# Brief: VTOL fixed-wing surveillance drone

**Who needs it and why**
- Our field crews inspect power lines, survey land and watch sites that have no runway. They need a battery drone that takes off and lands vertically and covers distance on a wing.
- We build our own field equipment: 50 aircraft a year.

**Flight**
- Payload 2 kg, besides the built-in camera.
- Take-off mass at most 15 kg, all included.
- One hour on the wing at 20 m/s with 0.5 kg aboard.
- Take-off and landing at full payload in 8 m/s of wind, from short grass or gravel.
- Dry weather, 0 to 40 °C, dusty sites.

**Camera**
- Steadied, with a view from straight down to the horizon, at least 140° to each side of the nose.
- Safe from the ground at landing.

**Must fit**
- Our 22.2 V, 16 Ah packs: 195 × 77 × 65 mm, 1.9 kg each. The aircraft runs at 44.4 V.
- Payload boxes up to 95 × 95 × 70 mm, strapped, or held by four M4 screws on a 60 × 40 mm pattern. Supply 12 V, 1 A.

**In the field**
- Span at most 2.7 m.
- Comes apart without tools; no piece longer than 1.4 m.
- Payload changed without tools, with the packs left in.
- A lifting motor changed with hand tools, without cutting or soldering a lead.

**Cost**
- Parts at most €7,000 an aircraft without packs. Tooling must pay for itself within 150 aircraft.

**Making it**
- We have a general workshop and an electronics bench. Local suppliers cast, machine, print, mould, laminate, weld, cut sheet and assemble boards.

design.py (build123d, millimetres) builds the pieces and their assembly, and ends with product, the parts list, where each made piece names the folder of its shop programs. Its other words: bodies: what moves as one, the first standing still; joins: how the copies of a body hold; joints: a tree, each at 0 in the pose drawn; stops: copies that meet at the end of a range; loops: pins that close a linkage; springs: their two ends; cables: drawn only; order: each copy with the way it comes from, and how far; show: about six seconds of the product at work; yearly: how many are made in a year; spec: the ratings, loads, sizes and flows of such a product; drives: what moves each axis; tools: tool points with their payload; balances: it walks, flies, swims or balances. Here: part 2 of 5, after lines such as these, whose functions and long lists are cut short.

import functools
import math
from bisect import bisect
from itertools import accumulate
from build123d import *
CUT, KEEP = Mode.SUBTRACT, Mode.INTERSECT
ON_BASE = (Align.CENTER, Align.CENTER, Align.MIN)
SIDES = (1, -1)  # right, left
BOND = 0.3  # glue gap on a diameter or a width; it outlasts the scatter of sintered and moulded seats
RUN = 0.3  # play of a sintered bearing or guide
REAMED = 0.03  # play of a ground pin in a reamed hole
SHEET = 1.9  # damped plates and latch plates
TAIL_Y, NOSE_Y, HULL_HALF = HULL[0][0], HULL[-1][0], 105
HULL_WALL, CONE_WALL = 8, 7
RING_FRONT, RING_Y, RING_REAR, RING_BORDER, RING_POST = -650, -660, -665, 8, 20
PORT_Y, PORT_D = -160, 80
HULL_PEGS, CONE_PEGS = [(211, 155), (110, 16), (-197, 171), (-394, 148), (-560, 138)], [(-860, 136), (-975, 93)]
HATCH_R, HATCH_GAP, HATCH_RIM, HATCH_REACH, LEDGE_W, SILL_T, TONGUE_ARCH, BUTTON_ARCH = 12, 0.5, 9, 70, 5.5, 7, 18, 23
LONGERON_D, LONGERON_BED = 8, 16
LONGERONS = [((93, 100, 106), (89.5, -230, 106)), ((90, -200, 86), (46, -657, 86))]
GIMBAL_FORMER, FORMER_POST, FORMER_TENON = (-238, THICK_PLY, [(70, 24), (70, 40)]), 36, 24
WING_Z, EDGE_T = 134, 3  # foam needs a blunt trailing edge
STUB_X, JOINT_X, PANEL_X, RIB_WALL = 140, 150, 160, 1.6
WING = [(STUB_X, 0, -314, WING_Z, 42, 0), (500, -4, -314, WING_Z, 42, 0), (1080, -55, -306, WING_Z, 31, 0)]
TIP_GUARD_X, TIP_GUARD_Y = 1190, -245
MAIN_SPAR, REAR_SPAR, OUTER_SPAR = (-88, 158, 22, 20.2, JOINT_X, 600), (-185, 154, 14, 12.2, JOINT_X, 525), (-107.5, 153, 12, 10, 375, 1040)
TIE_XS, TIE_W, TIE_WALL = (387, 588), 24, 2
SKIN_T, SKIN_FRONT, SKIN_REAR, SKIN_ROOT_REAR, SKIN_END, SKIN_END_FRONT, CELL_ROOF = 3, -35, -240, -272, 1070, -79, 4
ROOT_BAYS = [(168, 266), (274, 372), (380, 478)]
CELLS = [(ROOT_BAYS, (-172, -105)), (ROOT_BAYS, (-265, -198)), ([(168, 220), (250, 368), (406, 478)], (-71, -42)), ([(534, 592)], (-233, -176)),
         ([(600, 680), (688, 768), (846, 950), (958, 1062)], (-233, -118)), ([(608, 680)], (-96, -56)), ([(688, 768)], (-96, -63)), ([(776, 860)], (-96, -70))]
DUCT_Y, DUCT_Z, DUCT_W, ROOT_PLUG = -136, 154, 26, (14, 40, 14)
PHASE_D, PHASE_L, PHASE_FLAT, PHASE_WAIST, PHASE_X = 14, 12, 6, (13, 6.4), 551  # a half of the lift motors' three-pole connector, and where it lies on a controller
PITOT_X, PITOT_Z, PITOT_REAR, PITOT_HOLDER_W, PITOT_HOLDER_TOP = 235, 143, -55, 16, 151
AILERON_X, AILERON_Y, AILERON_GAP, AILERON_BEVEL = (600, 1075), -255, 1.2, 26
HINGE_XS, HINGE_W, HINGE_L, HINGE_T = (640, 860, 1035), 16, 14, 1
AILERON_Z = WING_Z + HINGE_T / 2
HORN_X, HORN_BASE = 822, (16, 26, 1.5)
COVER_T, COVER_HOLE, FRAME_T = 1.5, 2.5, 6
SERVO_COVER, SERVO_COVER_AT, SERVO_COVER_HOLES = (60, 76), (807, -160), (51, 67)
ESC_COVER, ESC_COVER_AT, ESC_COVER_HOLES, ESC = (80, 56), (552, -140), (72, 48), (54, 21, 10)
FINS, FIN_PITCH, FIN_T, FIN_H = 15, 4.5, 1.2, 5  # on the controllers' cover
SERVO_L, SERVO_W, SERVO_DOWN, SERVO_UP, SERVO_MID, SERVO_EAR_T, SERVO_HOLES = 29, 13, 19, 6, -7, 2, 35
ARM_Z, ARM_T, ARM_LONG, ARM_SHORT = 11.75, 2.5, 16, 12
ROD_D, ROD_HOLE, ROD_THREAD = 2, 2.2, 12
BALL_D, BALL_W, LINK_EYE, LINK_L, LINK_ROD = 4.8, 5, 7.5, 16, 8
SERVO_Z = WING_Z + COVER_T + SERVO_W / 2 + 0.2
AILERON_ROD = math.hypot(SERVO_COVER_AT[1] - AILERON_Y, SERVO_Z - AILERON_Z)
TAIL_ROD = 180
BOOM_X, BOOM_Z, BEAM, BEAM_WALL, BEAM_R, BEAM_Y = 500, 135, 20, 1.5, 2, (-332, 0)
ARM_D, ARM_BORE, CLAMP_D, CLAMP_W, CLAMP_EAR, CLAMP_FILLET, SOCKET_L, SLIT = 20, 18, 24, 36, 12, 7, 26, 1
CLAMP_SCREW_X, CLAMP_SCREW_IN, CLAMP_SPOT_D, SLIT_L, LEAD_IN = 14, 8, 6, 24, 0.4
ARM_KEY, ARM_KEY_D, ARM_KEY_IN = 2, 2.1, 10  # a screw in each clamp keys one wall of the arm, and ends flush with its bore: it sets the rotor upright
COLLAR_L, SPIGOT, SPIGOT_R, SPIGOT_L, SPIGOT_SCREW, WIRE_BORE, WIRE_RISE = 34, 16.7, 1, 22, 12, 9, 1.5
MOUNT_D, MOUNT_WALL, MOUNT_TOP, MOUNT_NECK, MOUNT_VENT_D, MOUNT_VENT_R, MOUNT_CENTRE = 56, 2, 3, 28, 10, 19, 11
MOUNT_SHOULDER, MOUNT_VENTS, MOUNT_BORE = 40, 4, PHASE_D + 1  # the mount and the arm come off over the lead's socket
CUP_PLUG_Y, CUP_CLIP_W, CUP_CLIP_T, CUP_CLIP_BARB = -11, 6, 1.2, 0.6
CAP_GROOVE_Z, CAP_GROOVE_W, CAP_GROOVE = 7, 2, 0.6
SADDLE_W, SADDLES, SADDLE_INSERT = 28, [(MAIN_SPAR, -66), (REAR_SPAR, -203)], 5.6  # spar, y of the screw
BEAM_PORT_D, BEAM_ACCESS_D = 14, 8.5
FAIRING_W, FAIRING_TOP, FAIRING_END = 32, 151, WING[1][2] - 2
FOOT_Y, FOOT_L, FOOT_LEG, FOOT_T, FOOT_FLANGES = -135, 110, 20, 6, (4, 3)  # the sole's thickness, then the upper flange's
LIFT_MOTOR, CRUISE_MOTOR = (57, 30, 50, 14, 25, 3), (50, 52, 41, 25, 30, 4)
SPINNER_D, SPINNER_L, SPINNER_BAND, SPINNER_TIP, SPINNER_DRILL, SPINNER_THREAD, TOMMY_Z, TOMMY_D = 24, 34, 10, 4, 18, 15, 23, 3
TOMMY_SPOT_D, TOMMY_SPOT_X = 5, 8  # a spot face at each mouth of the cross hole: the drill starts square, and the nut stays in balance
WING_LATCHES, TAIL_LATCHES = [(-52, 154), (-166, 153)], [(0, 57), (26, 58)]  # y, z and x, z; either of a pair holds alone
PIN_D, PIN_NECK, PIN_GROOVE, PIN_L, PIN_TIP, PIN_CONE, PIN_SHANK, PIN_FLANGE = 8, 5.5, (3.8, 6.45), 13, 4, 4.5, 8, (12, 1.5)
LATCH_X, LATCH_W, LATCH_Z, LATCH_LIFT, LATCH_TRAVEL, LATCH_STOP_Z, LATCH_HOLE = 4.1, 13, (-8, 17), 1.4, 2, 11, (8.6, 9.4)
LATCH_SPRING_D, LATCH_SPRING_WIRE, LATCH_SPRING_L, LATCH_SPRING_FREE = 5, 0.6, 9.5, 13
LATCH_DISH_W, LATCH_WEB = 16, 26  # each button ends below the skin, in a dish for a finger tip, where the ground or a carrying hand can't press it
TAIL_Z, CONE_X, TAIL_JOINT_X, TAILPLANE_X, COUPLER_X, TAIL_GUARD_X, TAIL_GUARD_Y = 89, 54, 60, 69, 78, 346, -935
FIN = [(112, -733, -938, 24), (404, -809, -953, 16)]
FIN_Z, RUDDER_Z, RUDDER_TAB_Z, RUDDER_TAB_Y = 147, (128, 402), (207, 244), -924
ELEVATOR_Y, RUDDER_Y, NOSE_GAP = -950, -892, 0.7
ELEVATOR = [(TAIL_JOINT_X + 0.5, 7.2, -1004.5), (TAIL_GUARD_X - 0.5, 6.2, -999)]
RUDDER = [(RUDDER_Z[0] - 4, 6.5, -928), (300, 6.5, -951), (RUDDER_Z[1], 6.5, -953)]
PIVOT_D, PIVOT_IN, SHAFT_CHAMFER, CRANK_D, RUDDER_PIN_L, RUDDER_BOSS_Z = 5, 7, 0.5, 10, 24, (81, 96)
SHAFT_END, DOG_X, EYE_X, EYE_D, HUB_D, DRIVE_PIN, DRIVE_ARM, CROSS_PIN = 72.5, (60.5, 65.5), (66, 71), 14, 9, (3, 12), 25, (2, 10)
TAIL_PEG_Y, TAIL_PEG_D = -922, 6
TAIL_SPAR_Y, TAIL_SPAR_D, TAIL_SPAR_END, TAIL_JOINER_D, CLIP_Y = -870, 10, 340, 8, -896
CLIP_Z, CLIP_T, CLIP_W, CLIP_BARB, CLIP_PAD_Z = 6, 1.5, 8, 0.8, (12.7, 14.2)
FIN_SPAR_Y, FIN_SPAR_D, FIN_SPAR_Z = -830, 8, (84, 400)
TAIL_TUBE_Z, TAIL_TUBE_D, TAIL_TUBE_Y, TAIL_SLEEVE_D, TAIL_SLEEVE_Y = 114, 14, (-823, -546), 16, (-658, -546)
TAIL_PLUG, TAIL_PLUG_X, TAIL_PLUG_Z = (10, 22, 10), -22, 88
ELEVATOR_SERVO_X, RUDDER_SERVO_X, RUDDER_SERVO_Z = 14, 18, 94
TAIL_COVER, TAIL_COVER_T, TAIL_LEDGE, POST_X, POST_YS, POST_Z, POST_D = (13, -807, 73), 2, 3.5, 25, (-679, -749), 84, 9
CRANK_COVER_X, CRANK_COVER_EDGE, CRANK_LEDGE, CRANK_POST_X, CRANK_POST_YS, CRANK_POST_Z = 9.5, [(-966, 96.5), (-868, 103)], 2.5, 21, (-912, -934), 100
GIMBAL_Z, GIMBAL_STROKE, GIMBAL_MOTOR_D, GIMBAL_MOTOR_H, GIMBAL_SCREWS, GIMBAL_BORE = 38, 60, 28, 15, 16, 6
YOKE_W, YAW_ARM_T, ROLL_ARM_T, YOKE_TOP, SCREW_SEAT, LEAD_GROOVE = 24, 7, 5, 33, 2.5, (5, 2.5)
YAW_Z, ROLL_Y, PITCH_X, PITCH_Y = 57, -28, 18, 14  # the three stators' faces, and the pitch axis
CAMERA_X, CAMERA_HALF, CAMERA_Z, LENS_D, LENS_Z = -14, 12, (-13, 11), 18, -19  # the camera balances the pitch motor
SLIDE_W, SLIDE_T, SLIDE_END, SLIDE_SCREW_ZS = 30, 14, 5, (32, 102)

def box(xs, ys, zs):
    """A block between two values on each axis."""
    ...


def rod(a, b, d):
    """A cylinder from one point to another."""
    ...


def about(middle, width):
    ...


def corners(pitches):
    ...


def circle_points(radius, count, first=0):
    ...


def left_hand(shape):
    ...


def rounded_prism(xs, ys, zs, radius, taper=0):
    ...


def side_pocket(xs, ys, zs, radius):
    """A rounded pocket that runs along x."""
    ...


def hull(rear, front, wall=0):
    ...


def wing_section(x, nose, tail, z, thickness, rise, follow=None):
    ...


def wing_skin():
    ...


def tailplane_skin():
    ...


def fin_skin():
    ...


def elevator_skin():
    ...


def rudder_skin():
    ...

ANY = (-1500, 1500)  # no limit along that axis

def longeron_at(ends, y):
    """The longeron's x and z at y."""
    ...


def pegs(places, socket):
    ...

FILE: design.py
def make_spinner_nut():
    r, tip, rise = SPINNER_D / 2, SPINNER_TIP / 2, SPINNER_L - SPINNER_BAND
    with BuildPart() as nut:
        with BuildSketch(Plane.XZ):
            with BuildLine():
                Polyline((r, SPINNER_BAND), (r, 0), (3, 0), (3, SPINNER_THREAD), (2.5, SPINNER_THREAD), (2.5, SPINNER_DRILL),
                         (0, SPINNER_DRILL + 1.5), (0, SPINNER_L), (tip, SPINNER_L))  # M6 propeller shaft
                TangentArc((r, SPINNER_BAND), (tip, SPINNER_BAND + rise), tangent=(0, 1))
            make_face()
        revolve(axis=Axis.Z)
        add(rod((-r, 0, TOMMY_Z), (r, 0, TOMMY_Z), TOMMY_D), mode=CUT)  # for a tommy bar
        add([rod((s * TOMMY_SPOT_X, 0, TOMMY_Z), (s * r, 0, TOMMY_Z), TOMMY_SPOT_D) for s in SIDES], mode=CUT)
    return nut.part


# ---------------------------------------------------------------- latches, root ribs and tail rings

def wing_latch(side, at):
    return Location(Plane((side * JOINT_X, *at), x_dir=(-side, 0, 0), z_dir=(0, 0, 1)))


TAIL_LATCH_PLACES = [Location(Plane((x, RING_Y, z), x_dir=(0, 1, 0), z_dir=(0, 0, -1))) for x, z in TAIL_LATCHES]
LATCH_MID = LATCH_X + SHEET / 2


def latch_room(place):
    floor, dish, half = LATCH_Z[0] - LATCH_SPRING_L, LATCH_Z[1] - LATCH_TRAVEL - 0.5, LATCH_DISH_W / 2
    flanks = [(-1, -half - 10, dish + 10), (-1, -half, dish), (-1, half, dish), (-1, half + 10, dish + 10)]
    cuts = [Solid.extrude(Face(Wire.make_polygon(flanks)), (12, 0, 0)), box(about(LATCH_MID, SHEET + RUN), about(0, LATCH_W + RUN), (LATCH_Z[0] - 3, 30)),
            rod((LATCH_MID, 0, floor), (LATCH_MID, 0, 30), LATCH_SPRING_D + 0.6), rod((-1, 0, 0), (PIN_L + 1, 0, 0), PIN_D + RUN),
            Solid.make_cone(PIN_D / 2 + 0.8, PIN_D / 2, 0.8, Plane.YZ), rod((-1, 0, LATCH_STOP_Z), (11, 0, LATCH_STOP_Z), 2 + BOND)]
    return [cut.moved(place) for cut in cuts]


def make_latch_pin():
    """Along z; its flange lies behind the rib, and its cone lifts the latch plate."""
    r, neck, back = PIN_D / 2, PIN_NECK / 2, -PIN_SHANK - PIN_FLANGE[1]
    with BuildPart() as pin:
        with BuildSketch(Plane.XZ):
            Polygon((0, back), (PIN_FLANGE[0] / 2, back), (PIN_FLANGE[0] / 2, -PIN_SHANK), (r, -PIN_SHANK), (r, PIN_GROOVE[0]), (neck, PIN_GROOVE[0]),
                    (neck, PIN_GROOVE[1]), (r, PIN_GROOVE[1]), (r, PIN_L - PIN_CONE), (PIN_TIP / 2, PIN_L), (0, PIN_L), align=None)
        revolve(axis=Axis.Z)
    return pin.part


def make_latch_plate():
    """Flat, with the button toward +y."""
    with BuildPart() as plate:
        with BuildSketch() as plan:
            with Locations((0, sum(LATCH_Z) / 2)):
                Rectangle(LATCH_W, LATCH_Z[1] - LATCH_Z[0])
            fillet(plan.vertices().group_by(Axis.Y)[-1], 3)
            with Locations((0, LATCH_Z[0])):
                RectangleRounded(3, 7, 1)  # tang in the spring
            with Locations((0, LATCH_LIFT + (LATCH_HOLE[1] - LATCH_HOLE[0]) / 2)):
                SlotOverall(LATCH_HOLE[1], LATCH_HOLE[0], rotation=90, mode=CUT)
            with Locations((0, LATCH_STOP_Z + LATCH_TRAVEL / 2)):
                SlotOverall(2 + LATCH_TRAVEL, 2.3, rotation=90, mode=CUT)
        extrude(amount=SHEET)
    return plate.part


def make_latch_spring():
    with BuildPart() as spring:
        Cylinder(LATCH_SPRING_D / 2, LATCH_SPRING_L, align=ON_BASE)
        Cylinder(LATCH_SPRING_D / 2 - LATCH_SPRING_WIRE, LATCH_SPRING_L, align=ON_BASE, mode=CUT)
    return spring.part


def root_rib(foam_x):
    """A tray of the wing's section: shut at the joint, and open toward the foam at foam_x."""
    _, nose, tail, z, thickness, _ = WING[0]
    way = math.copysign(1, foam_x - JOINT_X)
    floor = JOINT_X + way * RIB_WALL
    with BuildPart() as pockets:
        add(Solid.extrude(Face(wing_section(floor, nose - 3, tail + 22, z + RIB_WALL, thickness - 2 * RIB_WALL - 0.5, 0)), (way * 12, 0, 0)))
        for y, width in (*((y, LATCH_WEB) for y, _ in WING_LATCHES), (DUCT_Y, 2), (-235, 2), (MAIN_SPAR[0], 2), (REAR_SPAR[0], 2)):
            add(box(ANY, about(y, width), ANY), mode=CUT)  # webs
        add([rod((0, y, z), (200, y, z), d + 4) for y, z, d, *_ in (MAIN_SPAR, REAR_SPAR)], mode=CUT)
        add(box(ANY, about(DUCT_Y, ROOT_PLUG[1] + 4), about(DUCT_Z, ROOT_PLUG[2] + 4)), mode=CUT)
    with BuildPart() as rib:
        add(wing_skin())
        add(box((JOINT_X, foam_x), ANY, ANY), mode=KEEP)
        add(pockets.part, mode=CUT)
        add([rod((0, y, z), (200, y, z), d + BOND) for y, z, d, *_ in (MAIN_SPAR, REAR_SPAR)], mode=CUT)
        add(box(ANY, about(DUCT_Y, ROOT_PLUG[1] + BOND), about(DUCT_Z, ROOT_PLUG[2] + BOND)), mode=CUT)
    return rib.part


@functools.cache
def make_fuselage_rib_right():
    with BuildPart() as rib:
        add(root_rib(STUB_X))
        add([cut for at in WING_LATCHES for cut in latch_room(wing_latch(1, at))], mode=CUT)
    return rib.part


def make_fuselage_rib_left():
    return left_hand(make_fuselage_rib_right())


@functools.cache
def make_wing_rib_right():
    with BuildPart() as rib:
        add(root_rib(PANEL_X))
        for at in WING_LATCHES:
            add(rod((JOINT_X, *at), (PANEL_X, *at), PIN_D + BOND), mode=CUT)
            add(rod((JOINT_X + PIN_SHANK, *at), (PANEL_X, *at), PIN_FLANGE[0] + 1), mode=CUT)
    return rib.part


def make_wing_rib_left():
    return left_hand(make_wing_rib_right())


def tail_ring(rear, front):
    """A slice of the hull, open on both sides of an upright post; a frame on the post holds one half of the servos' connector."""
    _, h, w = TAIL_PLUG
    with BuildPart() as windows:
        add(hull(rear - 2, front + 2, RING_BORDER))
        add([box(about(0, RING_POST), ANY, ANY), box((0, TAIL_LATCHES[1][0] + RING_POST / 2), ANY, (0, TAIL_LATCHES[1][1] + 21)),  # web for the second latch
             box((TAIL_PLUG_X - w / 2 - 2.5, 0), ANY, about(TAIL_PLUG_Z, h + 5))], mode=CUT)
    with BuildPart() as ring:
        add(hull(rear, front))
        add([windows.part, box(about(TAIL_PLUG_X, w + BOND), ANY, about(TAIL_PLUG_Z, h + BOND))], mode=CUT)
    return ring.part


def make_front_ring():
    """Both longerons and the tail tube's sleeve are bonded into it."""
    on_tube = lambda y: (0, y, TAIL_TUBE_Z)
    end_x, end_y, end_z = LONGERONS[1][1]
    mouth_x, _ = longeron_at(LONGERONS[1], RING_FRONT + 1)
    with BuildPart() as ring:
        add(tail_ring(RING_Y, RING_FRONT))
        add(rod(on_tube(RING_Y), on_tube(RING_FRONT + 6), TAIL_SLEEVE_D + 7))
        for s in SIDES:
            add(rod((s * end_x, RING_Y, end_z), (s * end_x, RING_FRONT, end_z), LONGERON_D + 7))
            with BuildSketch(Plane.XZ.offset(1 - end_y)):
                with Locations((s * (end_x + mouth_x) / 2, end_z)):
                    SlotCenterToCenter(mouth_x - end_x, LONGERON_D + BOND)  # the longeron comes in at a slant
            extrude(amount=end_y - 1 - RING_FRONT, mode=CUT)
        add([rod(on_tube(TAIL_SLEEVE_Y[0]), on_tube(RING_FRONT + 6), TAIL_SLEEVE_D + BOND), rod(on_tube(RING_Y), on_tube(RING_FRONT), TAIL_TUBE_D + RUN)], mode=CUT)
        add(Solid.make_cone(TAIL_TUBE_D / 2 + 1, TAIL_TUBE_D / 2, 1, Plane(on_tube(RING_Y), z_dir=(0, 1, 0))), mode=CUT)
        add([cut for place in TAIL_LATCH_PLACES for cut in latch_room(place)], mode=CUT)
    return ring.part


def make_rear_ring():
    with BuildPart() as ring:
        add(tail_ring(RING_REAR, RING_Y))
        for x, z, d, length in ((0, TAIL_TUBE_Z, TAIL_TUBE_D, 11), *((x, z, PIN_D, PIN_SHANK) for x, z in TAIL_LATCHES)):
            add(rod((x, RING_REAR, z), (x, RING_Y - length, z), d + 5))
            add(rod((x, RING_Y, z), (x, RING_Y - length, z), d + BOND), mode=CUT)
    return ring.part


# ---------------------------------------------------------------- wings

BEAM_TOP = BOOM_Z + BEAM / 2
BEAM_GROOVE = about(BOOM_X, BEAM + 0.4)
INNER_SKIN = [(PANEL_X, SKIN_ROOT_REAR), (BEAM_GROOVE[0], SKIN_ROOT_REAR), (BEAM_GROOVE[0], SKIN_FRONT), (PANEL_X, SKIN_FRONT)]
OUTER_SKIN = [(BEAM_GROOVE[1], SKIN_REAR), (SKIN_END, SKIN_REAR), (SKIN_END, SKIN_END_FRONT), (BEAM_GROOVE[1], SKIN_FRONT)]
COVERS = [(SERVO_COVER_AT, SERVO_COVER), (ESC_COVER_AT, ESC_COVER)]
UNDER = WING_Z - 5  # where the pockets of the underside begin, clear of the skin


def cover_prism(at, size, grow, zs):
    return rounded_prism(about(at[0], size[0] + grow), about(at[1], size[1] + grow), zs, max(3 + grow / 2, 3))


def spar_groove(y, z, d, bore, inner, outer):
    """Round at the top, and open to the underside."""
    with BuildPart() as groove:
        with BuildSketch(Plane.YZ.offset(inner - 1)):
            with Locations((y, z)):
                Circle((d + BOND) / 2)
                Rectangle(d + BOND, z - UNDER, align=(Align.CENTER, Align.MAX))
        extrude(amount=outer - inner + 1)
    return groove.part


def saddle_outline(spar, screw_y, grow=0):
    y, z, d, *_ = spar
    ys = sorted((screw_y + math.copysign(7, screw_y - y), y))
    with BuildSketch(Plane.YZ) as side:
        with Locations((y, z)):
            Circle(d / 2 + 2 + grow)
            Rectangle(d + 4 + 2 * grow, z - BEAM_TOP, align=(Align.CENTER, Align.MAX))
        with Locations((sum(ys) / 2, BEAM_TOP)):
            Rectangle(ys[1] - ys[0] + 2 * grow, 12 + grow, align=(Align.CENTER, Align.MIN))
        if grow:  # the pocket is open below
            with Locations((sum(ys) / 2, BEAM_TOP)):
                Rectangle(ys[1] - ys[0] + 2 * grow, BEAM_TOP - UNDER, align=(Align.CENTER, Align.MAX))
            with Locations((y, BEAM_TOP)):
                Rectangle(d + 4 + 2 * grow, BEAM_TOP - UNDER, align=(Align.CENTER, Align.MAX))
    return side.sketch


def tie_outline(grow=0):
    """One web round the main and the outer spar, on the tangents of their two rings; grown, it is their pocket, open below."""
    rings = [(Vector(y, z), d / 2 + TIE_WALL + grow) for y, z, d, *_ in (MAIN_SPAR, OUTER_SPAR)]
    (a, large), (b, small) = rings
    turn = math.degrees(math.acos((large - small) / (b - a).length))
    below, above = ((b - a).normalized().rotate(Axis.Z, s * turn) for s in SIDES)
    with BuildSketch(Plane.YZ) as side:
        Polygon(a + above * large, b + above * small, b + below * small, a + below * large, align=None)
        for centre, radius in rings:
            with Locations(centre):
                Circle(radius)
                if grow:
                    Rectangle(2 * radius, centre.Y - UNDER, align=(Align.CENTER, Align.MAX))
    return side.sketch


def pitot_pocket(grow=0):
    return box(about(PITOT_X, PITOT_HOLDER_W + grow), (PITOT_REAR, 5), (UNDER, PITOT_HOLDER_TOP))


@functools.cache
def wing_panel():
    """The right panel, solid, with the fairing that bridges the boom at its trailing edge, and cut out for the aileron and the tip guard."""
    with BuildPart() as panel:
        add(wing_skin())
        add(box((PANEL_X, 1300), ANY, ANY), mode=KEEP)
        with BuildSketch(Plane.XZ.offset(-SKIN_REAR - 10)) as fairing:
            with Locations((BOOM_X, WING_Z + 1)):
                Rectangle(FAIRING_W, FAIRING_TOP - WING_Z - 1, align=(Align.CENTER, Align.MIN))
            fillet(fairing.vertices().group_by(Axis.Y)[-1], 5)
        extrude(amount=SKIN_REAR + 10 - FAIRING_END)
        add([box(AILERON_X, (-330, AILERON_Y + AILERON_GAP), (UNDER, 175)), box((TIP_GUARD_X, 1225), (-330, TIP_GUARD_Y), (UNDER, 175))], mode=CUT)
    return panel.part


@functools.cache
def wing_cells():
    rows = [(x, nose - CELL_ROOF, tail, z - 8, thickness + 8 - CELL_ROOF, 0) for x, nose, tail, z, thickness, _ in WING]
    with BuildPart() as cells:
        add([rounded_prism(xs, ys, (UNDER, 180), 8, taper=1.5) for bays, ys in CELLS for xs in bays])
        add(Solid.make_loft([wing_section(*row) for row in rows], ruled=True), mode=KEEP)
    return cells.part


def wing_hollows(side):
    """What the lower mould half forms, drawn for the right wing."""
    recess = [(PANEL_X - 1, SKIN_ROOT_REAR), (BOOM_X, SKIN_ROOT_REAR), (BOOM_X, SKIN_REAR), *OUTER_SKIN[1:], (PANEL_X - 1, SKIN_FRONT)]
    cuts = [Solid.extrude(Face(Wire.make_polygon([(x, y, UNDER) for x, y in recess])), (0, 0, WING_Z + SKIN_T - UNDER)), wing_cells(),
            box(BEAM_GROOVE, (WING[1][2] - 6, 4), (UNDER, BEAM_TOP)),
            box((PANEL_X - 1, ESC_COVER_AT[0]), about(DUCT_Y, DUCT_W), (UNDER, DUCT_Z + 8)),
            box((ROOT_BAYS[-1][1] - 10, ESC_COVER_AT[0]), about(ESC_COVER_AT[1], ESC_COVER[1] - 10), (UNDER, DUCT_Z + 8)),  # the leads' loops run out over the beam
            box((PANEL_X - 1, PANEL_X + 14), about(DUCT_Y, ROOT_PLUG[1] + 4), (UNDER, DUCT_Z + 9)),
            box((ESC_COVER_AT[0], SERVO_COVER_AT[0]), about(DUCT_Y, 8), (UNDER, DUCT_Z - 2))]
    cuts += [spar_groove(*spar) for spar in (MAIN_SPAR, REAR_SPAR, OUTER_SPAR)]
    cuts.append(box((OUTER_SPAR[4] - 1, MAIN_SPAR[5]), (OUTER_SPAR[0], MAIN_SPAR[0]), (UNDER, OUTER_SPAR[1])))  # where the two spars lap
    cuts += [Solid.extrude(tie_outline(BOND).face().moved(Location((x - TIE_W / 2 - BOND, 0, 0))), (TIE_W + 2 * BOND, 0, 0)) for x in TIE_XS]
    cuts += [Solid.extrude(saddle_outline(*saddle, BOND).face().moved(Location((BOOM_X - SADDLE_W / 2 - BOND, 0, 0))), (SADDLE_W + 2 * BOND, 0, 0)) for saddle in SADDLES]
    for (at, size), top in zip(COVERS, (154, 162)):
        cuts += [cover_prism(at, size, 0.4, (UNDER, WING_Z + COVER_T + FRAME_T)), cover_prism(at, size, -10, (UNDER, top))]
    cuts.append(box((BOOM_X, ESC_COVER_AT[0]), about(ESC_COVER_AT[1], ESC_COVER[1] + 0.4), (UNDER, WING_Z + COVER_T + FRAME_T)))  # open toward the beam
    cuts.append(box((TIE_XS[1] - TIE_W / 2 - BOND, ESC_COVER_AT[0] + ESC_COVER[0] / 2 - 5), (DUCT_Y, OUTER_SPAR[0]), (UNDER, OUTER_SPAR[1])))  # and toward the outer tie
    cuts += [box(about(x, HINGE_W + 0.4), (AILERON_Y, AILERON_Y + HINGE_L + 0.2), (UNDER, WING_Z + HINGE_T)) for x in HINGE_XS]
    if side > 0:
        cuts += [pitot_pocket(BOND), box(about(PITOT_X, 6), (-110, PITOT_REAR + 1), (UNDER, PITOT_Z + 4))]
    return cuts


def wing(side):
    with BuildPart() as panel:
        add(wing_panel())
        add(wing_hollows(side), mode=CUT)
    return panel.part


def make_wing_right():
    return wing(1)


def make_wing_left():
    return left_hand(wing(-1))


def make_inner_skin():
    with BuildPart() as skin:
        with BuildSketch():
            Polygon(*INNER_SKIN, align=None)
        extrude(amount=SKIN_T)
    return skin.part


def make_outer_skin():
    with BuildPart() as skin:
        with BuildSketch():
            Polygon(*OUTER_SKIN, align=None)
            with Locations(SERVO_COVER_AT):
                RectangleRounded(SERVO_COVER[0] + 0.4, SERVO_COVER[1] + 0.4, 3.2, mode=CUT)
            with Locations((ESC_COVER_AT[0] - 5, ESC_COVER_AT[1])):
                Rectangle(ESC_COVER[0] + 10.4, ESC_COVER[1] + 0.4, mode=CUT)
        extrude(amount=SKIN_T)
    return skin.part


def aileron_skin():
    """Hinged at its underside; the bevel above lets it rise."""
    nose, lean = AILERON_Y - AILERON_GAP, math.tan(math.radians(AILERON_BEVEL))
    with BuildPart() as aileron:
        with BuildSketch(Plane.YZ.offset(AILERON_X[0] + 1.5)):
            Polygon((-330, UNDER), (nose, UNDER), (nose, WING_Z + EDGE_T), (nose - 30 * lean, WING_Z + EDGE_T + 30), (-330, WING_Z + EDGE_T + 30), align=None)
        extrude(amount=AILERON_X[1] - AILERON_X[0] - 3)
        add(wing_skin(), mode=KEEP)
    return aileron.part


def aileron_hollows():
    w, l, t = HORN_BASE
    cuts = [box(about(x, HINGE_W + 0.4), (AILERON_Y - HINGE_L - 0.2, AILERON_Y), (UNDER, WING_Z + HINGE_T)) for x in HINGE_XS]
    return cuts + [box(about(HORN_X, w + 0.4), (AILERON_Y - 4.8 - l - 0.4, AILERON_Y - 4.8), (UNDER, WING_Z + t)),
                   box(about(HORN_X, ARM_T + BOND), (AILERON_Y - 24.2, AILERON_Y - 9.8), (UNDER, WING_Z + 6.2))]


@functools.cache
def make_aileron_right():
    with BuildPart() as aileron:
        add(aileron_skin())
        add(aileron_hollows(), mode=CUT)
    return aileron.part


def make_aileron_left():
    return left_hand(make_aileron_right())


def make_aileron_horn():
    """About the hinge line; its eye lies one servo arm below it."""
    w, l, t = HORN_BASE
    z = WING_Z - AILERON_Z
    with BuildPart() as horn:
        add(rounded_prism(about(0, w), (-5 - l, -5), (z, z + t), 2))
        add(box(about(0, ARM_T), (-24, -10), (z, z + 6)))  # key in the foam
        with BuildSketch(Plane.YZ):
            Polygon((-28, z), (-2, -ARM_LONG - 2), (2.6, -ARM_LONG + 1), (-6, z), align=None)
            with Locations((0, -ARM_LONG)):
                Circle(3)
                Circle(ROD_HOLE / 2, mode=CUT)
        extrude(amount=ARM_T / 2, both=True)
    return horn.part


@functools.cache
def make_tip_guard_right():
    with BuildPart() as guard:
        add(wing_skin())
        add(box((TIP_GUARD_X, 1300), (-400, TIP_GUARD_Y), ANY), mode=KEEP)
    return guard.part


def make_tip_guard_left():
    return left_hand(make_tip_guard_right())


def make_pitot_holder():
    on_axis = lambda y: (PITOT_X, y, PITOT_Z)
    with BuildPart() as holder:
        add(wing_skin())
        add(pitot_pocket(), mode=KEEP)
        add([rod(on_axis(5), on_axis(-30), 4 + BOND), rod(on_axis(-28), on_axis(PITOT_REAR), 8 + BOND), box(ANY, (PITOT_REAR, SKIN_FRONT), (UNDER, WING_Z + SKIN_T))], mode=CUT)
    return holder.part


def saddle(spar, screw_y):
    y, z, d, *_ = spar
    with BuildPart() as block:
        extrude(saddle_outline(spar, screw_y), amount=SADDLE_W / 2, both=True)
        add(rod((-SADDLE_W, y, z), (SADDLE_W, y, z), d + BOND), mode=CUT)
        add([rod((0, screw_y, BEAM_TOP), (0, screw_y, BEAM_TOP + 8.5), SADDLE_INSERT), rod((0, screw_y, BEAM_TOP), (0, screw_y, BEAM_TOP + 12), 4.5)], mode=CUT)  # M4 heat-set insert
    return block.part


def make_front_saddle():
    return saddle(*SADDLES[0])


def make_rear_saddle():
    return saddle(*SADDLES[1])


def make_spar_tie():
    """Two of them hand the outer wing's bending on to the main spar."""
    with BuildPart() as tie:
        extrude(tie_outline(), amount=TIE_W / 2, both=True)
        add([rod((-TIE_W, y, z), (TIE_W, y, z), d + BOND) for y, z, d, *_ in (MAIN_SPAR, OUTER_SPAR)], mode=CUT)
    return tie.part


def cover_frame(size, holes):
    with BuildPart() as frame:
        with BuildSketch():
            RectangleRounded(*size, 3)
            RectangleRounded(size[0] - 6, size[1] - 6, 2, mode=CUT)
            with Locations(*corners(holes)):
                Circle(3.5)
                Circle(0.85, mode=CUT)  # pilots for 2.2 screws
        extrude(amount=FRAME_T)
    return frame.part


def make_servo_frame():
    return cover_frame(SERVO_COVER, SERVO_COVER_HOLES)


def make_controller_frame():
    return cover_frame(ESC_COVER, ESC_COVER_HOLES)


def heat_sink_outline():
    """Across the fins, from the left end of the flat side."""
    half = ESC_COVER[0] / 2
    fins = [about(FIN_PITCH * (k - (FINS - 1) / 2), FIN_T) for k in range(FINS)]
    return [(-half, COVER_T), (-half, 0), *(p for a, b in fins for p in ((a, 0), (a, -FIN_H), (b, -FIN_H), (b, 0))), (half, 0), (half, COVER_T)]


def make_controller_cover():
    """A length of heat sink profile with its fins along the chord; the two lift controllers are bonded to it with thermal adhesive."""
    with BuildPart() as cover:
        with BuildSketch(Plane.XZ):
            Polygon(*heat_sink_outline(), align=None)
        extrude(amount=ESC_COVER[1] / 2, both=True)
        add([rod((x, y, 0), (x, y, COVER_T), COVER_HOLE) for x, y in corners(ESC_COVER_HOLES)], mode=CUT)
    return cover.part


def servo_cover(side):
    """Carries the servo on two lugs; a blister shields the arm. Drawn with the arm toward +x."""
    arm_x, axis_z = HORN_X - SERVO_COVER_AT[0], SERVO_Z - WING_Z
    ears = arm_x - ARM_Z
    with BuildPart() as cover:
        add(rounded_prism(about(0, SERVO_COVER[0]), about(0, SERVO_COVER[1]), (0, COVER_T), 3))
        for wall, nose, mode in ((0, (30, -0.5), Mode.ADD), (1.2, (24, -4.5), CUT)):
            with BuildSketch(Plane.YZ.offset(arm_x + BALL_W / 2)):
                with BuildLine():
                    Polyline((8, wall - 13), (4, wall - 13), (4, 0), (nose[0], 0), nose)
                    TangentArc((8, wall - 13), nose, tangent=(1, 0))
                make_face()
            extrude(amount=8 - wall, both=True, mode=mode)
        add(box(about(arm_x + BALL_W / 2, 13.6), (-10, 12), (0, COVER_T)), mode=CUT)
        for y in about(-side * SERVO_MID, SERVO_HOLES):
            add(box((ears - 6, ears), about(y, 5.4), (COVER_T, axis_z + 4)))
            add(rod((ears - 6, y, axis_z), (ears, y, axis_z), 1.7), mode=CUT)
        add([rod((x, y, 0), (x, y, COVER_T), COVER_HOLE) for x, y in corners(SERVO_COVER_HOLES)], mode=CUT)
    return cover.part


def make_servo_cover_right():
    return servo_cover(1)


def make_servo_cover_left():
    return left_hand(servo_cover(-1))


def pushrod(length):
    """Along x, for balls at x = 0 and x = length; both ends are threaded; the links turn on them to set the surface, and nuts lock them."""
    with BuildPart() as wire:
        with BuildSketch(Plane.YZ.offset(LINK_ROD)):
            Circle(ROD_D / 2)
        extrude(amount=length - 2 * LINK_ROD)
    return wire.part


def make_aileron_pushrod():
    return pushrod(AILERON_ROD)


def make_tail_pushrod():
    return pushrod(TAIL_ROD)


# ---------------------------------------------------------------- booms

BEAM_L = BEAM_Y[1] - BEAM_Y[0]

def make_boom_beam():
    """Along y from its rear end."""
    with BuildPart() as beam:
        with BuildSketch(Plane.XZ):
            RectangleRounded(BEAM, BEAM, BEAM_R)
            RectangleRounded(BEAM - 2 * BEAM_WALL, BEAM - 2 * BEAM_WALL, BEAM_R - BEAM_WALL, mode=CUT)
        extrude(amount=-BEAM_L)
        for _, y in SADDLES:
            add(rod((0, y - BEAM_Y[0], 0), (0, y - BEAM_Y[0], BEAM), 4.5), mode=CUT)
            add(rod((0, y - BEAM_Y[0], -BEAM), (0, y - BEAM_Y[0], 0), BEAM_ACCESS_D), mode=CUT)  # the screw goes in here, and clamps the upper wall only
        for y in (SPIGOT_SCREW, BEAM_L - SPIGOT_SCREW):
            add(rod((0, y, -BEAM), (0, y, 0), 3.4), mode=CUT)
        add(rod((0, DUCT_Y - BEAM_Y[0], 0), (0, DUCT_Y - BEAM_Y[0], BEAM), BEAM_PORT_D), mode=CUT)  # the motor leads enter by one wall only
    return beam.part


def make_boom_foot():
    """z = 0 on the ground; its upper flange is bonded under the beam, between the holes that let the boom's screws in."""
    top, (sole, flange) = BOOM_Z - BEAM / 2, FOOT_FLANGES
    with BuildPart() as foot:
        add(box(about(0, FOOT_T), about(0, FOOT_L), (0, top)))
        add([rounded_prism(about(0, BEAM), about(0, FOOT_L), zs, 5) for zs in ((0, sole), (top - flange, top))])
        add(side_pocket((-BEAM, BEAM), about(0, FOOT_L - 2 * FOOT_LEG), (sole + 8, top - flange - 8), 10), mode=CUT)
    return foot.part


def clamp_outline():
    """A ring round the arm, with an ear on each side."""
    with BuildSketch() as outline:
        Circle(CLAMP_D / 2)
        RectangleRounded(CLAMP_W, CLAMP_EAR, 1.5)
        fillet([v for v in outline.vertices() if abs(math.hypot(v.X, v.Y) - CLAMP_D / 2) < 0.01 and abs(v.Y) > 1], CLAMP_FILLET)
    return outline.sketch


CLAMP_SEAT = CLAMP_EAR / 2 - 0.5  # spot faces under the clamp screws' heads


def clamp_cuts(mouth):
    """The socket, slit and screw holes of a clamp along y that opens toward +y at mouth."""
    y = mouth - CLAMP_SCREW_IN
    cuts = [rod((0, mouth, 0), (0, mouth - SOCKET_L, 0), ARM_D), box(ANY, (mouth - SLIT_L, mouth), about(0, SLIT)),
            Solid.make_cone(ARM_D / 2 + LEAD_IN, ARM_D / 2, LEAD_IN, Plane((0, mouth, 0), z_dir=(0, -1, 0))),
            rod((0, mouth - ARM_KEY_IN, -CLAMP_D), (0, mouth - ARM_KEY_IN, 0), ARM_KEY)]
    for x in (-CLAMP_SCREW_X, CLAMP_SCREW_X):
        cuts += [rod((x, y, -CLAMP_D), (x, y, -CLAMP_SEAT), CLAMP_SPOT_D), rod((x, y, -CLAMP_D), (x, y, 0), 3.4), rod((x, y, 0), (x, y, CLAMP_D), 3)]
    return cuts


def make_boom_collar():
    """Along y from the beam's end; its spigot is bonded and screwed into the beam."""
    with BuildPart() as collar:
        with BuildSketch(Plane.XZ):
            add(clamp_outline())
        extrude(amount=-COLLAR_L)
        with BuildSketch(Plane.XZ):
            RectangleRounded(SPIGOT, SPIGOT, SPIGOT_R)
        extrude(amount=SPIGOT_L)
        chamfer(collar.faces().sort_by(Axis.Y)[0].edges(), LEAD_IN)
        add(clamp_cuts(COLLAR_L), mode=CUT)
        add(rod((0, -SPIGOT_L, WIRE_RISE), (0, COLLAR_L, WIRE_RISE), WIRE_BORE), mode=CUT)
        add(rod((0, -SPIGOT_SCREW, -SPIGOT), (0, -SPIGOT_SCREW, WIRE_RISE), 3), mode=CUT)
    return collar.part


MOUNT_MOUTH = MOUNT_D / 2 + MOUNT_NECK
MOUNT_POCKET = MOUNT_D - 2 * MOUNT_WALL
MOUNT_FLANK = 2 * math.atan2(MOUNT_D, MOUNT_SHOULDER) - math.pi / 2  # how far the flanks lean in


def mount_outline():
    """The cup, drawn out on tangents to the neck's shoulder."""
    r, w = MOUNT_D / 2, MOUNT_SHOULDER / 2
    x, y = r * math.cos(MOUNT_FLANK), r * math.sin(MOUNT_FLANK)
    with BuildSketch() as outline:
        with BuildLine():
            ThreePointArc((-x, y), (0, -r), (x, y))
            Polyline((x, y), (w, r), (-w, r), (-x, y))
        make_face()
    return outline.sketch


def make_motor_mount():
    """A cup, open below, about the motor's axis; its neck points to +y."""
    top = CLAMP_D / 2
    with BuildPart() as mount:
        extrude(mount_outline(), amount=top, both=True)
        with BuildSketch(Plane.XZ.offset(-MOUNT_D / 2)):
            add(clamp_outline())
        extrude(amount=-MOUNT_NECK)
        add(rod((0, 0, -top), (0, 0, top - MOUNT_TOP), MOUNT_POCKET), mode=CUT)
        add(rod((0, 0, CAP_GROOVE_Z - top), (0, 0, CAP_GROOVE_Z + CAP_GROOVE_W - top), MOUNT_POCKET + 2 * CAP_GROOVE), mode=CUT)
        with Locations((0, 0, top)):
            Hole(MOUNT_CENTRE / 2, MOUNT_TOP)
            with PolarLocations(LIFT_MOTOR[4] / 2, 4):
                Hole(1.7, MOUNT_TOP)  # motor face: four M3 on a 25 circle
            with PolarLocations(MOUNT_VENT_R, MOUNT_VENTS, 45):
                Hole(MOUNT_VENT_D / 2, MOUNT_TOP)
        add(clamp_cuts(MOUNT_MOUTH), mode=CUT)
        add(rod((0, MOUNT_D / 2 - 8, 0), (0, MOUNT_MOUTH, 0), MOUNT_BORE), mode=CUT)
    return mount.part


def make_mount_cap():
    """Lies on the cup's rim; four fingers snap into its groove, and slide out again on 45 degree faces when a blade is put in the notch.
    Two jaws hold the motor's plug by its waist, and a stop keeps the socket on it; both come out with the cap."""
    r, jaw = MOUNT_POCKET / 2 - 0.1, PHASE_WAIST[0] / 2
    with BuildPart() as cap:
        with BuildSketch(Plane.XZ):
            Polygon((r - 1.6, 0), (r, 0), (r, CAP_GROOVE_Z - 0.05), (r + 0.6, CAP_GROOVE_Z + 0.55), (r + 0.6, CAP_GROOVE_Z + 0.8),
                    (r - 0.2, CAP_GROOVE_Z + 2.6), (r - 1, CAP_GROOVE_Z + 2.6), align=None)
        revolve(axis=Axis.Z)
        with BuildSketch():
            for angle in (45, -45):
                Rectangle(MOUNT_D, 10, rotation=angle)
        extrude(amount=12, mode=KEEP)
        with BuildSketch():
            Circle(MOUNT_D / 2)
            with PolarLocations(16, 4):
                SlotOverall(9, 2.5, rotation=90, mode=CUT)  # drains
            with Locations((0, MOUNT_D / 2)):
                RectangleRounded(8, 9, 1, mode=CUT)
        extrude(amount=-1.2)
        with BuildSketch(Plane.YZ.offset(PHASE_L / 2)):
            with Locations((CUP_PLUG_Y, 0)):
                Rectangle(2 * (jaw + CUP_CLIP_T), PHASE_FLAT + 5, align=(Align.CENTER, Align.MIN))
            with Locations((CUP_PLUG_Y, PHASE_FLAT)):
                Circle(jaw, mode=CUT)
                Rectangle(2 * jaw, PHASE_FLAT, align=(Align.CENTER, Align.MAX), mode=CUT)
                mouth = jaw - CUP_CLIP_BARB
                Polygon((-mouth, 0), (mouth, 0), (mouth, 3.2), (mouth + 0.8, 5), (-mouth - 0.8, 5), (-mouth, 3.2), align=None, mode=CUT)
        extrude(amount=CUP_CLIP_W / 2, both=True)
        add(box(about(-PHASE_L - RUN - CUP_CLIP_T / 2, CUP_CLIP_T), about(CUP_PLUG_Y, CUP_CLIP_W), (0, 1.8)))
    return cap.part


# ---------------------------------------------------------------- tail
# Tailplane, elevator and their ribs lie about z = 0, so that one piece serves both sides.

FIN_BACK = RUDDER_Y + RUDDER[0][1] + NOSE_GAP
TAILPLANE_BACK = ELEVATOR_Y + ELEVATOR[0][1] + NOSE_GAP
ELEVATOR_SERVO_Y, RUDDER_SERVO_Y = ELEVATOR_Y + TAIL_ROD, RUDDER_Y + math.sqrt(TAIL_ROD ** 2 - RUDDER_SERVO_X ** 2)
LEVER_X, LEVER_Z = ELEVATOR_SERVO_X + ARM_Z, RUDDER_SERVO_Z + ARM_Z
ELEVATOR_TUBE = (SHAFT_END + 0.5, TAIL_GUARD_X + PIVOT_IN)
DRIVE_Y, CROSS_PIN_XS = ELEVATOR_Y - DRIVE_ARM, (LEVER_X - 5, sum(DOG_X) / 2, -sum(DOG_X) / 2)
CRANK_X = (CROSS_PIN_XS[0] - 4, LEVER_X + ARM_T / 2)
RUDDER_TUBE = (RUDDER_Z[0] - 18, FIN[-1][0] + PIVOT_IN)


def along_span(y, xs, d, z=0):
    return rod((xs[0], y, z), (xs[1], y, z), d)


def upright(y, zs, d, x=0):
    return rod((x, y, zs[0]), (x, y, zs[1]), d)


def tail_opening(inset, front=0):
    x, y, z = TAIL_COVER
    return box((x + inset, 200), (y + inset, front), (z + inset, 200))


def under_tail_cover(depth=TAIL_COVER_T):
    return hull(TAIL_COVER[1] - 2, RING_REAR + 2, depth)


def crank_opening(inset, lift=0):
    """Its lower edge runs just above the tailplane's root."""
    (rear, low), (front, high) = CRANK_COVER_EDGE
    rise = inset * (high - low) / (front - rear)
    outline = [(rear + inset, low + rise + lift), (front - inset, high - rise + lift), (front - inset, FIN_Z), (rear + inset, FIN_Z)]
    return Solid.extrude(Face(Wire.make_polygon([(CRANK_COVER_X + inset, y, z) for y, z in outline])), (100, 0, 0))


def under_crank_cover(depth=TAIL_COVER_T):
    return hull(CRANK_COVER_EDGE[0][0] - 2, CRANK_COVER_EDGE[1][0] + 2, depth)


@functools.cache
def cone_skin(side):
    """A half, solid, with the roots of tailplane and fin, drawn for the right-hand side."""
    with BuildPart() as skin:
        add(hull(TAIL_Y, RING_REAR))
        add((tailplane_skin() & box((0, CONE_X), ANY, ANY)).moved(Location((0, 0, TAIL_Z))))
        add(fin_skin() & box(ANY, (FIN_BACK, 0), (0, FIN_Z)))
        add(box((0, 200), ANY, ANY), mode=KEEP)
        if side > 0:
            add([tail_opening(TAIL_LEDGE), tail_opening(0) - under_tail_cover()], mode=CUT)
            add([crank_opening(CRANK_LEDGE), crank_opening(0) - under_crank_cover()], mode=CUT)
    return skin.part


def fin_bores():
    """For the fin's spar and the rudder's."""
    return [upright(FIN_SPAR_Y, (110, ANY[1]), FIN_SPAR_D + BOND), upright(RUDDER_Y, (100, ANY[1]), 12)]


def cone_hollows(side):
    """The room inside comes first."""
    out = (-2, CONE_X + 5)
    cuts = [hull(RUDDER_Y - 14, RING_REAR + 5, CONE_WALL) & box((-2, 200), ANY, ANY), along_span(TAIL_SPAR_Y, out, TAIL_JOINER_D + 4 + BOND, TAIL_Z),
            along_span(ELEVATOR_Y, out, PIVOT_D + 3, TAIL_Z), side_pocket(out, about(CLIP_Y, CLIP_W + 4), about(TAIL_Z, 2 * CLIP_Z + 3), 1.5), *fin_bores()]
    if side < 0:
        return cuts + pegs(CONE_PEGS, True)
    return cuts + [side_pocket((-2, LEVER_X + 12), (CRANK_COVER_EDGE[0][0] + CRANK_LEDGE, RUDDER_Y), (TAIL_Z - 6, TAIL_Z + ARM_SHORT + 4.4), 3)]


def cone_half(side):
    with BuildPart() as half:
        add(cone_skin(side))
        add(cone_hollows(side), mode=CUT)
        if side > 0:
            add(pegs(CONE_PEGS, False))
    return half.part


def make_tail_cone_right():
    return cone_half(1)


def make_tail_cone_left():
    return left_hand(cone_half(-1))


def make_tail_cover():
    """A shell of the cone's skin that lies on a ledge; its two screws sit at the bottom of hollow posts."""
    with BuildPart() as posts:
        add([along_span(y, (POST_X, 100), POST_D, POST_Z) for y in POST_YS])
        add(under_tail_cover(TAIL_COVER_T / 2), mode=KEEP)
    with BuildPart() as cover:
        add(hull(TAIL_Y, RING_REAR))
        add(tail_opening(HATCH_GAP, RING_REAR - HATCH_GAP), mode=KEEP)
        add(under_tail_cover(), mode=CUT)
        add(posts.part)
        add([along_span(y, (x, 100), d, POST_Z) for y in POST_YS for x, d in ((POST_X, 2.5), (POST_X + 2, 5))], mode=CUT)
    return cover.part


def make_crank_cover():
    """A second shell, over the pushrods' rear ends; with it off, a key and a spanner reach both ball links."""
    with BuildPart() as posts:
        add([upright(y, (CRANK_POST_Z, FIN_Z), POST_D, CRANK_POST_X) for y in CRANK_POST_YS])
        add(under_crank_cover(TAIL_COVER_T / 2), mode=KEEP)
    with BuildPart() as cover:
        add(hull(TAIL_Y, RING_REAR))
        add(crank_opening(HATCH_GAP, RUN), mode=KEEP)
        add(under_crank_cover(), mode=CUT)
        add(posts.part)
        add([upright(y, (z, FIN_Z), d, CRANK_POST_X) for y in CRANK_POST_YS for z, d in ((CRANK_POST_Z, 2.5), (CRANK_POST_Z + 2, 5))], mode=CUT)
    return cover.part


def make_tail_frame():
    """Ties tail tube, fin spar and tailplane joiner together, and carries both servos, the two covers and the rudder's foot."""
    half, on_tube = ELEVATOR_SERVO_X, lambda y: (0, y, TAIL_TUBE_Z)
    front, floor = RING_REAR - 7, TAIL_Z - 2.5
    with BuildPart() as frame:
        add(box((-half, half), (RUDDER_Y, front), (floor, TAIL_Z)))
        add(box((-half, 3 - half), (TAIL_SPAR_Y, front), (TAIL_Z - 9, TAIL_Z)))  # keel
        add([box((-7, 7), (front - 10, front), (TAIL_Z, TAIL_TUBE_Z)), rod(on_tube(front), on_tube(front - 10), TAIL_TUBE_D + 6)])
        add([upright(FIN_SPAR_Y, (FIN_SPAR_Z[0] - 3, TAIL_TUBE_Z + 7), FIN_SPAR_D + 5), rod(on_tube(FIN_SPAR_Y), on_tube(FIN_SPAR_Y + 30), TAIL_TUBE_D + 3.5)])
        add([along_span(TAIL_SPAR_Y, (-CONE_X, CONE_X), TAIL_JOINER_D + 4, TAIL_Z), upright(RUDDER_Y, RUDDER_BOSS_Z, CRANK_D + 1)])
        for y in about(RUDDER_SERVO_Y - SERVO_MID, SERVO_HOLES):
            add(box((5, RUDDER_SERVO_X + 3), about(y, 5.4), (floor, RUDDER_SERVO_Z)))
            add(upright(y, (floor, RUDDER_SERVO_Z), 1.7, RUDDER_SERVO_X), mode=CUT)
        for y in about(ELEVATOR_SERVO_Y + SERVO_MID, SERVO_HOLES):
            add(box((half - 7, half), about(y, 5.4), about(TAIL_Z, 10)))
            add(along_span(y, (half - 8, half), 1.7, TAIL_Z), mode=CUT)
        for y in POST_YS:
            add(box((half - 4, POST_X), about(y, 7), (POST_Z - 3.5, TAIL_Z)))
            add(along_span(y, (POST_X - 7, POST_X), 1.7, POST_Z), mode=CUT)
        add(box(about(CRANK_POST_X, 7), (CRANK_POST_YS[1] - 3.5, TAIL_SPAR_Y), (TAIL_Z - 5.5, TAIL_Z)))
        for y in CRANK_POST_YS:
            add(box(about(CRANK_POST_X, 7), about(y, 7), (TAIL_Z, CRANK_POST_Z)))
            add(upright(y, (CRANK_POST_Z - 7, CRANK_POST_Z), 1.7, CRANK_POST_X), mode=CUT)
        add([box(about(RUDDER_SERVO_X, SERVO_W + 0.5), about(RUDDER_SERVO_Y - SERVO_MID, SERVO_L + 0.5), (0, TAIL_Z)),
             box((half - SERVO_DOWN - 0.3, half), about(ELEVATOR_SERVO_Y + SERVO_MID, SERVO_L + 0.5), (0, TAIL_Z)),
             rod(on_tube(TAIL_TUBE_Y[0]), on_tube(front), TAIL_TUBE_D + BOND), upright(FIN_SPAR_Y, (FIN_SPAR_Z[0], 130), FIN_SPAR_D + BOND),
             along_span(TAIL_SPAR_Y, (-CONE_X, CONE_X), TAIL_JOINER_D + RUN, TAIL_Z), upright(RUDDER_Y, RUDDER_BOSS_Z, PIVOT_D + REAMED)], mode=CUT)
    return frame.part


def rib_window():
    return side_pocket((0, 100), (-858, -830), (-6, 6), 3)


def make_cone_rib():
    """Bears the elevator shaft, and takes the tailplane's clips and peg."""
    xs = (CONE_X, TAIL_JOINT_X)
    with BuildPart() as rib:
        add(tailplane_skin())
        add(box(xs, ANY, ANY), mode=KEEP)
        add([along_span(TAIL_SPAR_Y, xs, TAIL_JOINER_D + RUN), along_span(ELEVATOR_Y, xs, PIVOT_D + REAMED), along_span(TAIL_PEG_Y, xs, TAIL_PEG_D + RUN),
             box(xs, about(CLIP_Y, CLIP_W + 1), about(0, 2 * CLIP_Z + 0.2)), rib_window()], mode=CUT)
    return rib.part


def make_tailplane_rib():
    """Two clips hook behind the cone's rib; finger and thumb squeeze their pads to let go.
    A peg holds the incidence, and an eye keeps the elevator on a tailplane that is taken off."""
    xs, root, hook = (TAIL_JOINT_X, TAILPLANE_X), TAILPLANE_X - 1.5, CONE_X - RUN
    with BuildPart() as rib:
        add(tailplane_skin())
        add(box(xs, (TAILPLANE_BACK, 0), ANY), mode=KEEP)
        add([along_span(TAIL_SPAR_Y, xs, TAIL_SPAR_D + BOND), box((xs[0], root), about(CLIP_Y, CLIP_W + 2), ANY), rib_window()], mode=CUT)
        add(along_span(TAIL_PEG_Y, (CONE_X + 0.5, xs[0]), TAIL_PEG_D))
        chamfer(rib.edges().group_by(Axis.X)[0], 0.8)
        add([box((xs[0], root), about(CLIP_Y, CLIP_W + 2), about(0, 4))])
        add([along_span(ELEVATOR_Y, EYE_X, EYE_D), box((EYE_X[0], xs[1]), (ELEVATOR_Y, TAILPLANE_BACK + 1), about(0, EYE_D - 2))])
        add(along_span(ELEVATOR_Y, EYE_X, HUB_D + RUN), mode=CUT)
        stem, pad, (under, top) = about(xs[0] + 2, 2.4), about(xs[0] + 2, 8), CLIP_PAD_Z  # the pad stands proud of the skin
        with BuildSketch(Plane.XZ.offset(-CLIP_Y)):
            Polygon((root, CLIP_Z - CLIP_T), (root, CLIP_Z), (stem[1], CLIP_Z), (stem[1], under), (pad[1], under), (pad[1], top), (pad[0], top),
                    (pad[0], under), (stem[0], under), (stem[0], CLIP_Z),
                    (hook, CLIP_Z), (hook, CLIP_Z + CLIP_BARB), (hook - 0.6, CLIP_Z + CLIP_BARB), (hook - 3.4, CLIP_Z - 0.4), (hook - 3.4, CLIP_Z - CLIP_T), align=None)
            mirror(about=Plane.XZ)
        extrude(amount=CLIP_W / 2, both=True)
    return rib.part


def tailplane_spar():
    return along_span(TAIL_SPAR_Y, (TAIL_JOINT_X, TAIL_SPAR_END), TAIL_SPAR_D)


def make_tailplane():
    """Foamed round its spar."""
    with BuildPart() as plane:
        add(tailplane_skin())
        add(box((TAILPLANE_X, 400), (TAILPLANE_BACK, 0), ANY), mode=KEEP)
        add([box((TAIL_GUARD_X, 400), (-1100, TAIL_GUARD_Y), ANY), tailplane_spar()], mode=CUT)
    return plane.part


def make_tail_guard():
    """The tailplane's tip corner, and the elevator's outer bearing."""
    with BuildPart() as guard:
        add(tailplane_skin())
        add(box((TAIL_GUARD_X, 400), (-1100, TAIL_GUARD_Y), ANY), mode=KEEP)
        add(along_span(ELEVATOR_Y, (TAIL_GUARD_X, ELEVATOR_TUBE[1] + 0.3), PIVOT_D + RUN), mode=CUT)
    return guard.part


def elevator_tube():
    return along_span(ELEVATOR_Y, ELEVATOR_TUBE, PIVOT_D)


def make_elevator():
    with BuildPart() as elevator:
        add(elevator_skin())
        add([box((0, COUPLER_X), ANY, ANY), elevator_tube()], mode=CUT)
    return elevator.part


def make_elevator_coupler():
    """The elevator's root rib. Its hub lies in the tailplane's eye and rides on the shaft; the dog's pin drives it."""
    xs, shoulder = (EYE_X[0], COUPLER_X), EYE_X[1] + RUN
    with BuildPart() as coupler:
        add(elevator_skin())
        add(box(xs, ANY, ANY), mode=KEEP)
        add(box((0, shoulder), (ELEVATOR_Y - EYE_D / 2 - 0.5, 0), ANY), mode=CUT)
        add(along_span(ELEVATOR_Y, (xs[0], shoulder), HUB_D))
        add([along_span(ELEVATOR_Y, xs, PIVOT_D + REAMED), along_span(DRIVE_Y, xs, DRIVE_PIN[0] + REAMED)], mode=CUT)
    return coupler.part


def make_elevator_dog():
    """Pinned and bonded to the shaft's end. The drive pin is bonded in while a coupler holds it, so that the two agree."""
    with BuildPart() as dog:
        add(elevator_skin())
        add(box((0, DOG_X[1]), ANY, ANY), mode=KEEP)
        add([along_span(ELEVATOR_Y, DOG_X, PIVOT_D + BOND), along_span(DRIVE_Y, DOG_X, DRIVE_PIN[0] + BOND),
             upright(ELEVATOR_Y, (-10, 10), CROSS_PIN[0], CROSS_PIN_XS[1])], mode=CUT)
    return dog.part


def make_elevator_shaft():
    """Along x, from ground bar."""
    with BuildPart() as shaft:
        with BuildSketch(Plane.YZ):
            Circle(PIVOT_D / 2)
        extrude(amount=SHAFT_END, both=True)
        chamfer(shaft.edges().filter_by(GeomType.CIRCLE), SHAFT_CHAMFER)
        add([upright(0, (-PIVOT_D, PIVOT_D), CROSS_PIN[0], x) for x in CROSS_PIN_XS], mode=CUT)
    return shaft.part


def lever_outline(length):
    with BuildSketch() as lever:
        Polygon((-4, 0), (4, 0), (2.6, length), (-2.6, length), align=None)
        with Locations((0, length)):
            Circle(2.6)
            Circle(ROD_HOLE / 2, mode=CUT)
    return lever.sketch


def make_elevator_crank():
    """About the hinge line; pinned and bonded to the shaft."""
    with BuildPart() as crank:
        with BuildSketch(Plane.YZ.offset(LEVER_X)):
            add(lever_outline(ARM_SHORT))
        extrude(amount=ARM_T / 2, both=True)
        add(along_span(0, CRANK_X, CRANK_D))
        add([along_span(0, CRANK_X, PIVOT_D + REAMED), upright(0, (-CRANK_D, CRANK_D), CROSS_PIN[0], CROSS_PIN_XS[0])], mode=CUT)
    return crank.part


def fin_spar():
    return upright(FIN_SPAR_Y, FIN_SPAR_Z, FIN_SPAR_D)


def rudder_bearing_block():
    return box(ANY, about(RUDDER_Y, 22), (RUDDER_Z[1] + 0.5, RUDDER_TUBE[1] + 3))


def make_fin():
    with BuildPart() as fin:
        add(fin_skin())
        add([box(ANY, ANY, (0, FIN_Z)), box(ANY, (-1100, FIN_BACK), (0, RUDDER_Z[1] + 0.5)), rudder_bearing_block(), fin_spar()], mode=CUT)
    return fin.part


def make_rudder_bearing():
    with BuildPart() as bearing:
        add(fin_skin())
        add(rudder_bearing_block(), mode=KEEP)
        add(upright(RUDDER_Y, (RUDDER_Z[1], RUDDER_TUBE[1] + 0.3), PIVOT_D + RUN), mode=CUT)
    return bearing.part


def rudder_tube():
    return upright(RUDDER_Y, RUDDER_TUBE, PIVOT_D)


def rudder_tab_block():
    return box(ANY, (-1100, RUDDER_TAB_Y), RUDDER_TAB_Z)


def make_rudder():
    with BuildPart() as rudder:
        add(rudder_skin())
        add([box(ANY, ANY, (0, RUDDER_Z[0])), rudder_tab_block(), rudder_tube()], mode=CUT)
    return rudder.part


def make_rudder_tab():
    with BuildPart() as tab:
        add(rudder_skin())
        add(rudder_tab_block(), mode=KEEP)
    return tab.part


def make_rudder_crank():
    """The rudder's root rib and its lever; the foot pin and the spar are bonded into one reamed hole."""
    zs = (RUDDER_BOSS_Z[1], RUDDER_Z[0])
    with BuildPart() as crank:
        add([upright(RUDDER_Y, zs, CRANK_D), rudder_skin() & box(ANY, ANY, (0, RUDDER_Z[0]))])
        with BuildSketch(Plane((0, RUDDER_Y, LEVER_Z), x_dir=(0, -1, 0), z_dir=(0, 0, 1))):
            add(lever_outline(ARM_LONG))
        extrude(amount=ARM_T / 2, both=True)
        add(upright(RUDDER_Y, zs, PIVOT_D + REAMED), mode=CUT)
    return crank.part


# ---------------------------------------------------------------- gimbal

GIMBAL = Location((0, PORT_Y, GIMBAL_Z))
YAW_MOTOR = Location(Plane((0, 0, YAW_Z), x_dir=(0, 1, 0), z_dir=(0, 0, -1)))
ROLL_MOTOR = Location(Plane((0, ROLL_Y, 0), x_dir=(0, 0, -1), z_dir=(0, 1, 0)))
PITCH_MOTOR = Location(Plane((PITCH_X, PITCH_Y, 0), x_dir=(0, 1, 0), z_dir=(-1, 0, 0)))
GIMBAL_HOLES = circle_points(GIMBAL_SCREWS / 2, 3)
CRADLE_W, CAMERA_SCREWS = 18, about(CAMERA_X, 12)
SLIDE_FRONT = GIMBAL_FORMER[0] + SLIDE_T


def motor_face_holes(motor, face, back):
    """For a gimbal motor's three sunk M2.5 screws and its cable, from its face to the arm's back, both along its axis."""
    seat = face + math.copysign(SCREW_SEAT, back - face)
    cuts = [rod((x, y, z), (x, y, back), d) for x, y in GIMBAL_HOLES for z, d in ((face, 2.9), (seat, 5.2))] + [rod((0, 0, face), (0, 0, back), GIMBAL_BORE)]
    return [cut.moved(motor) for cut in cuts]
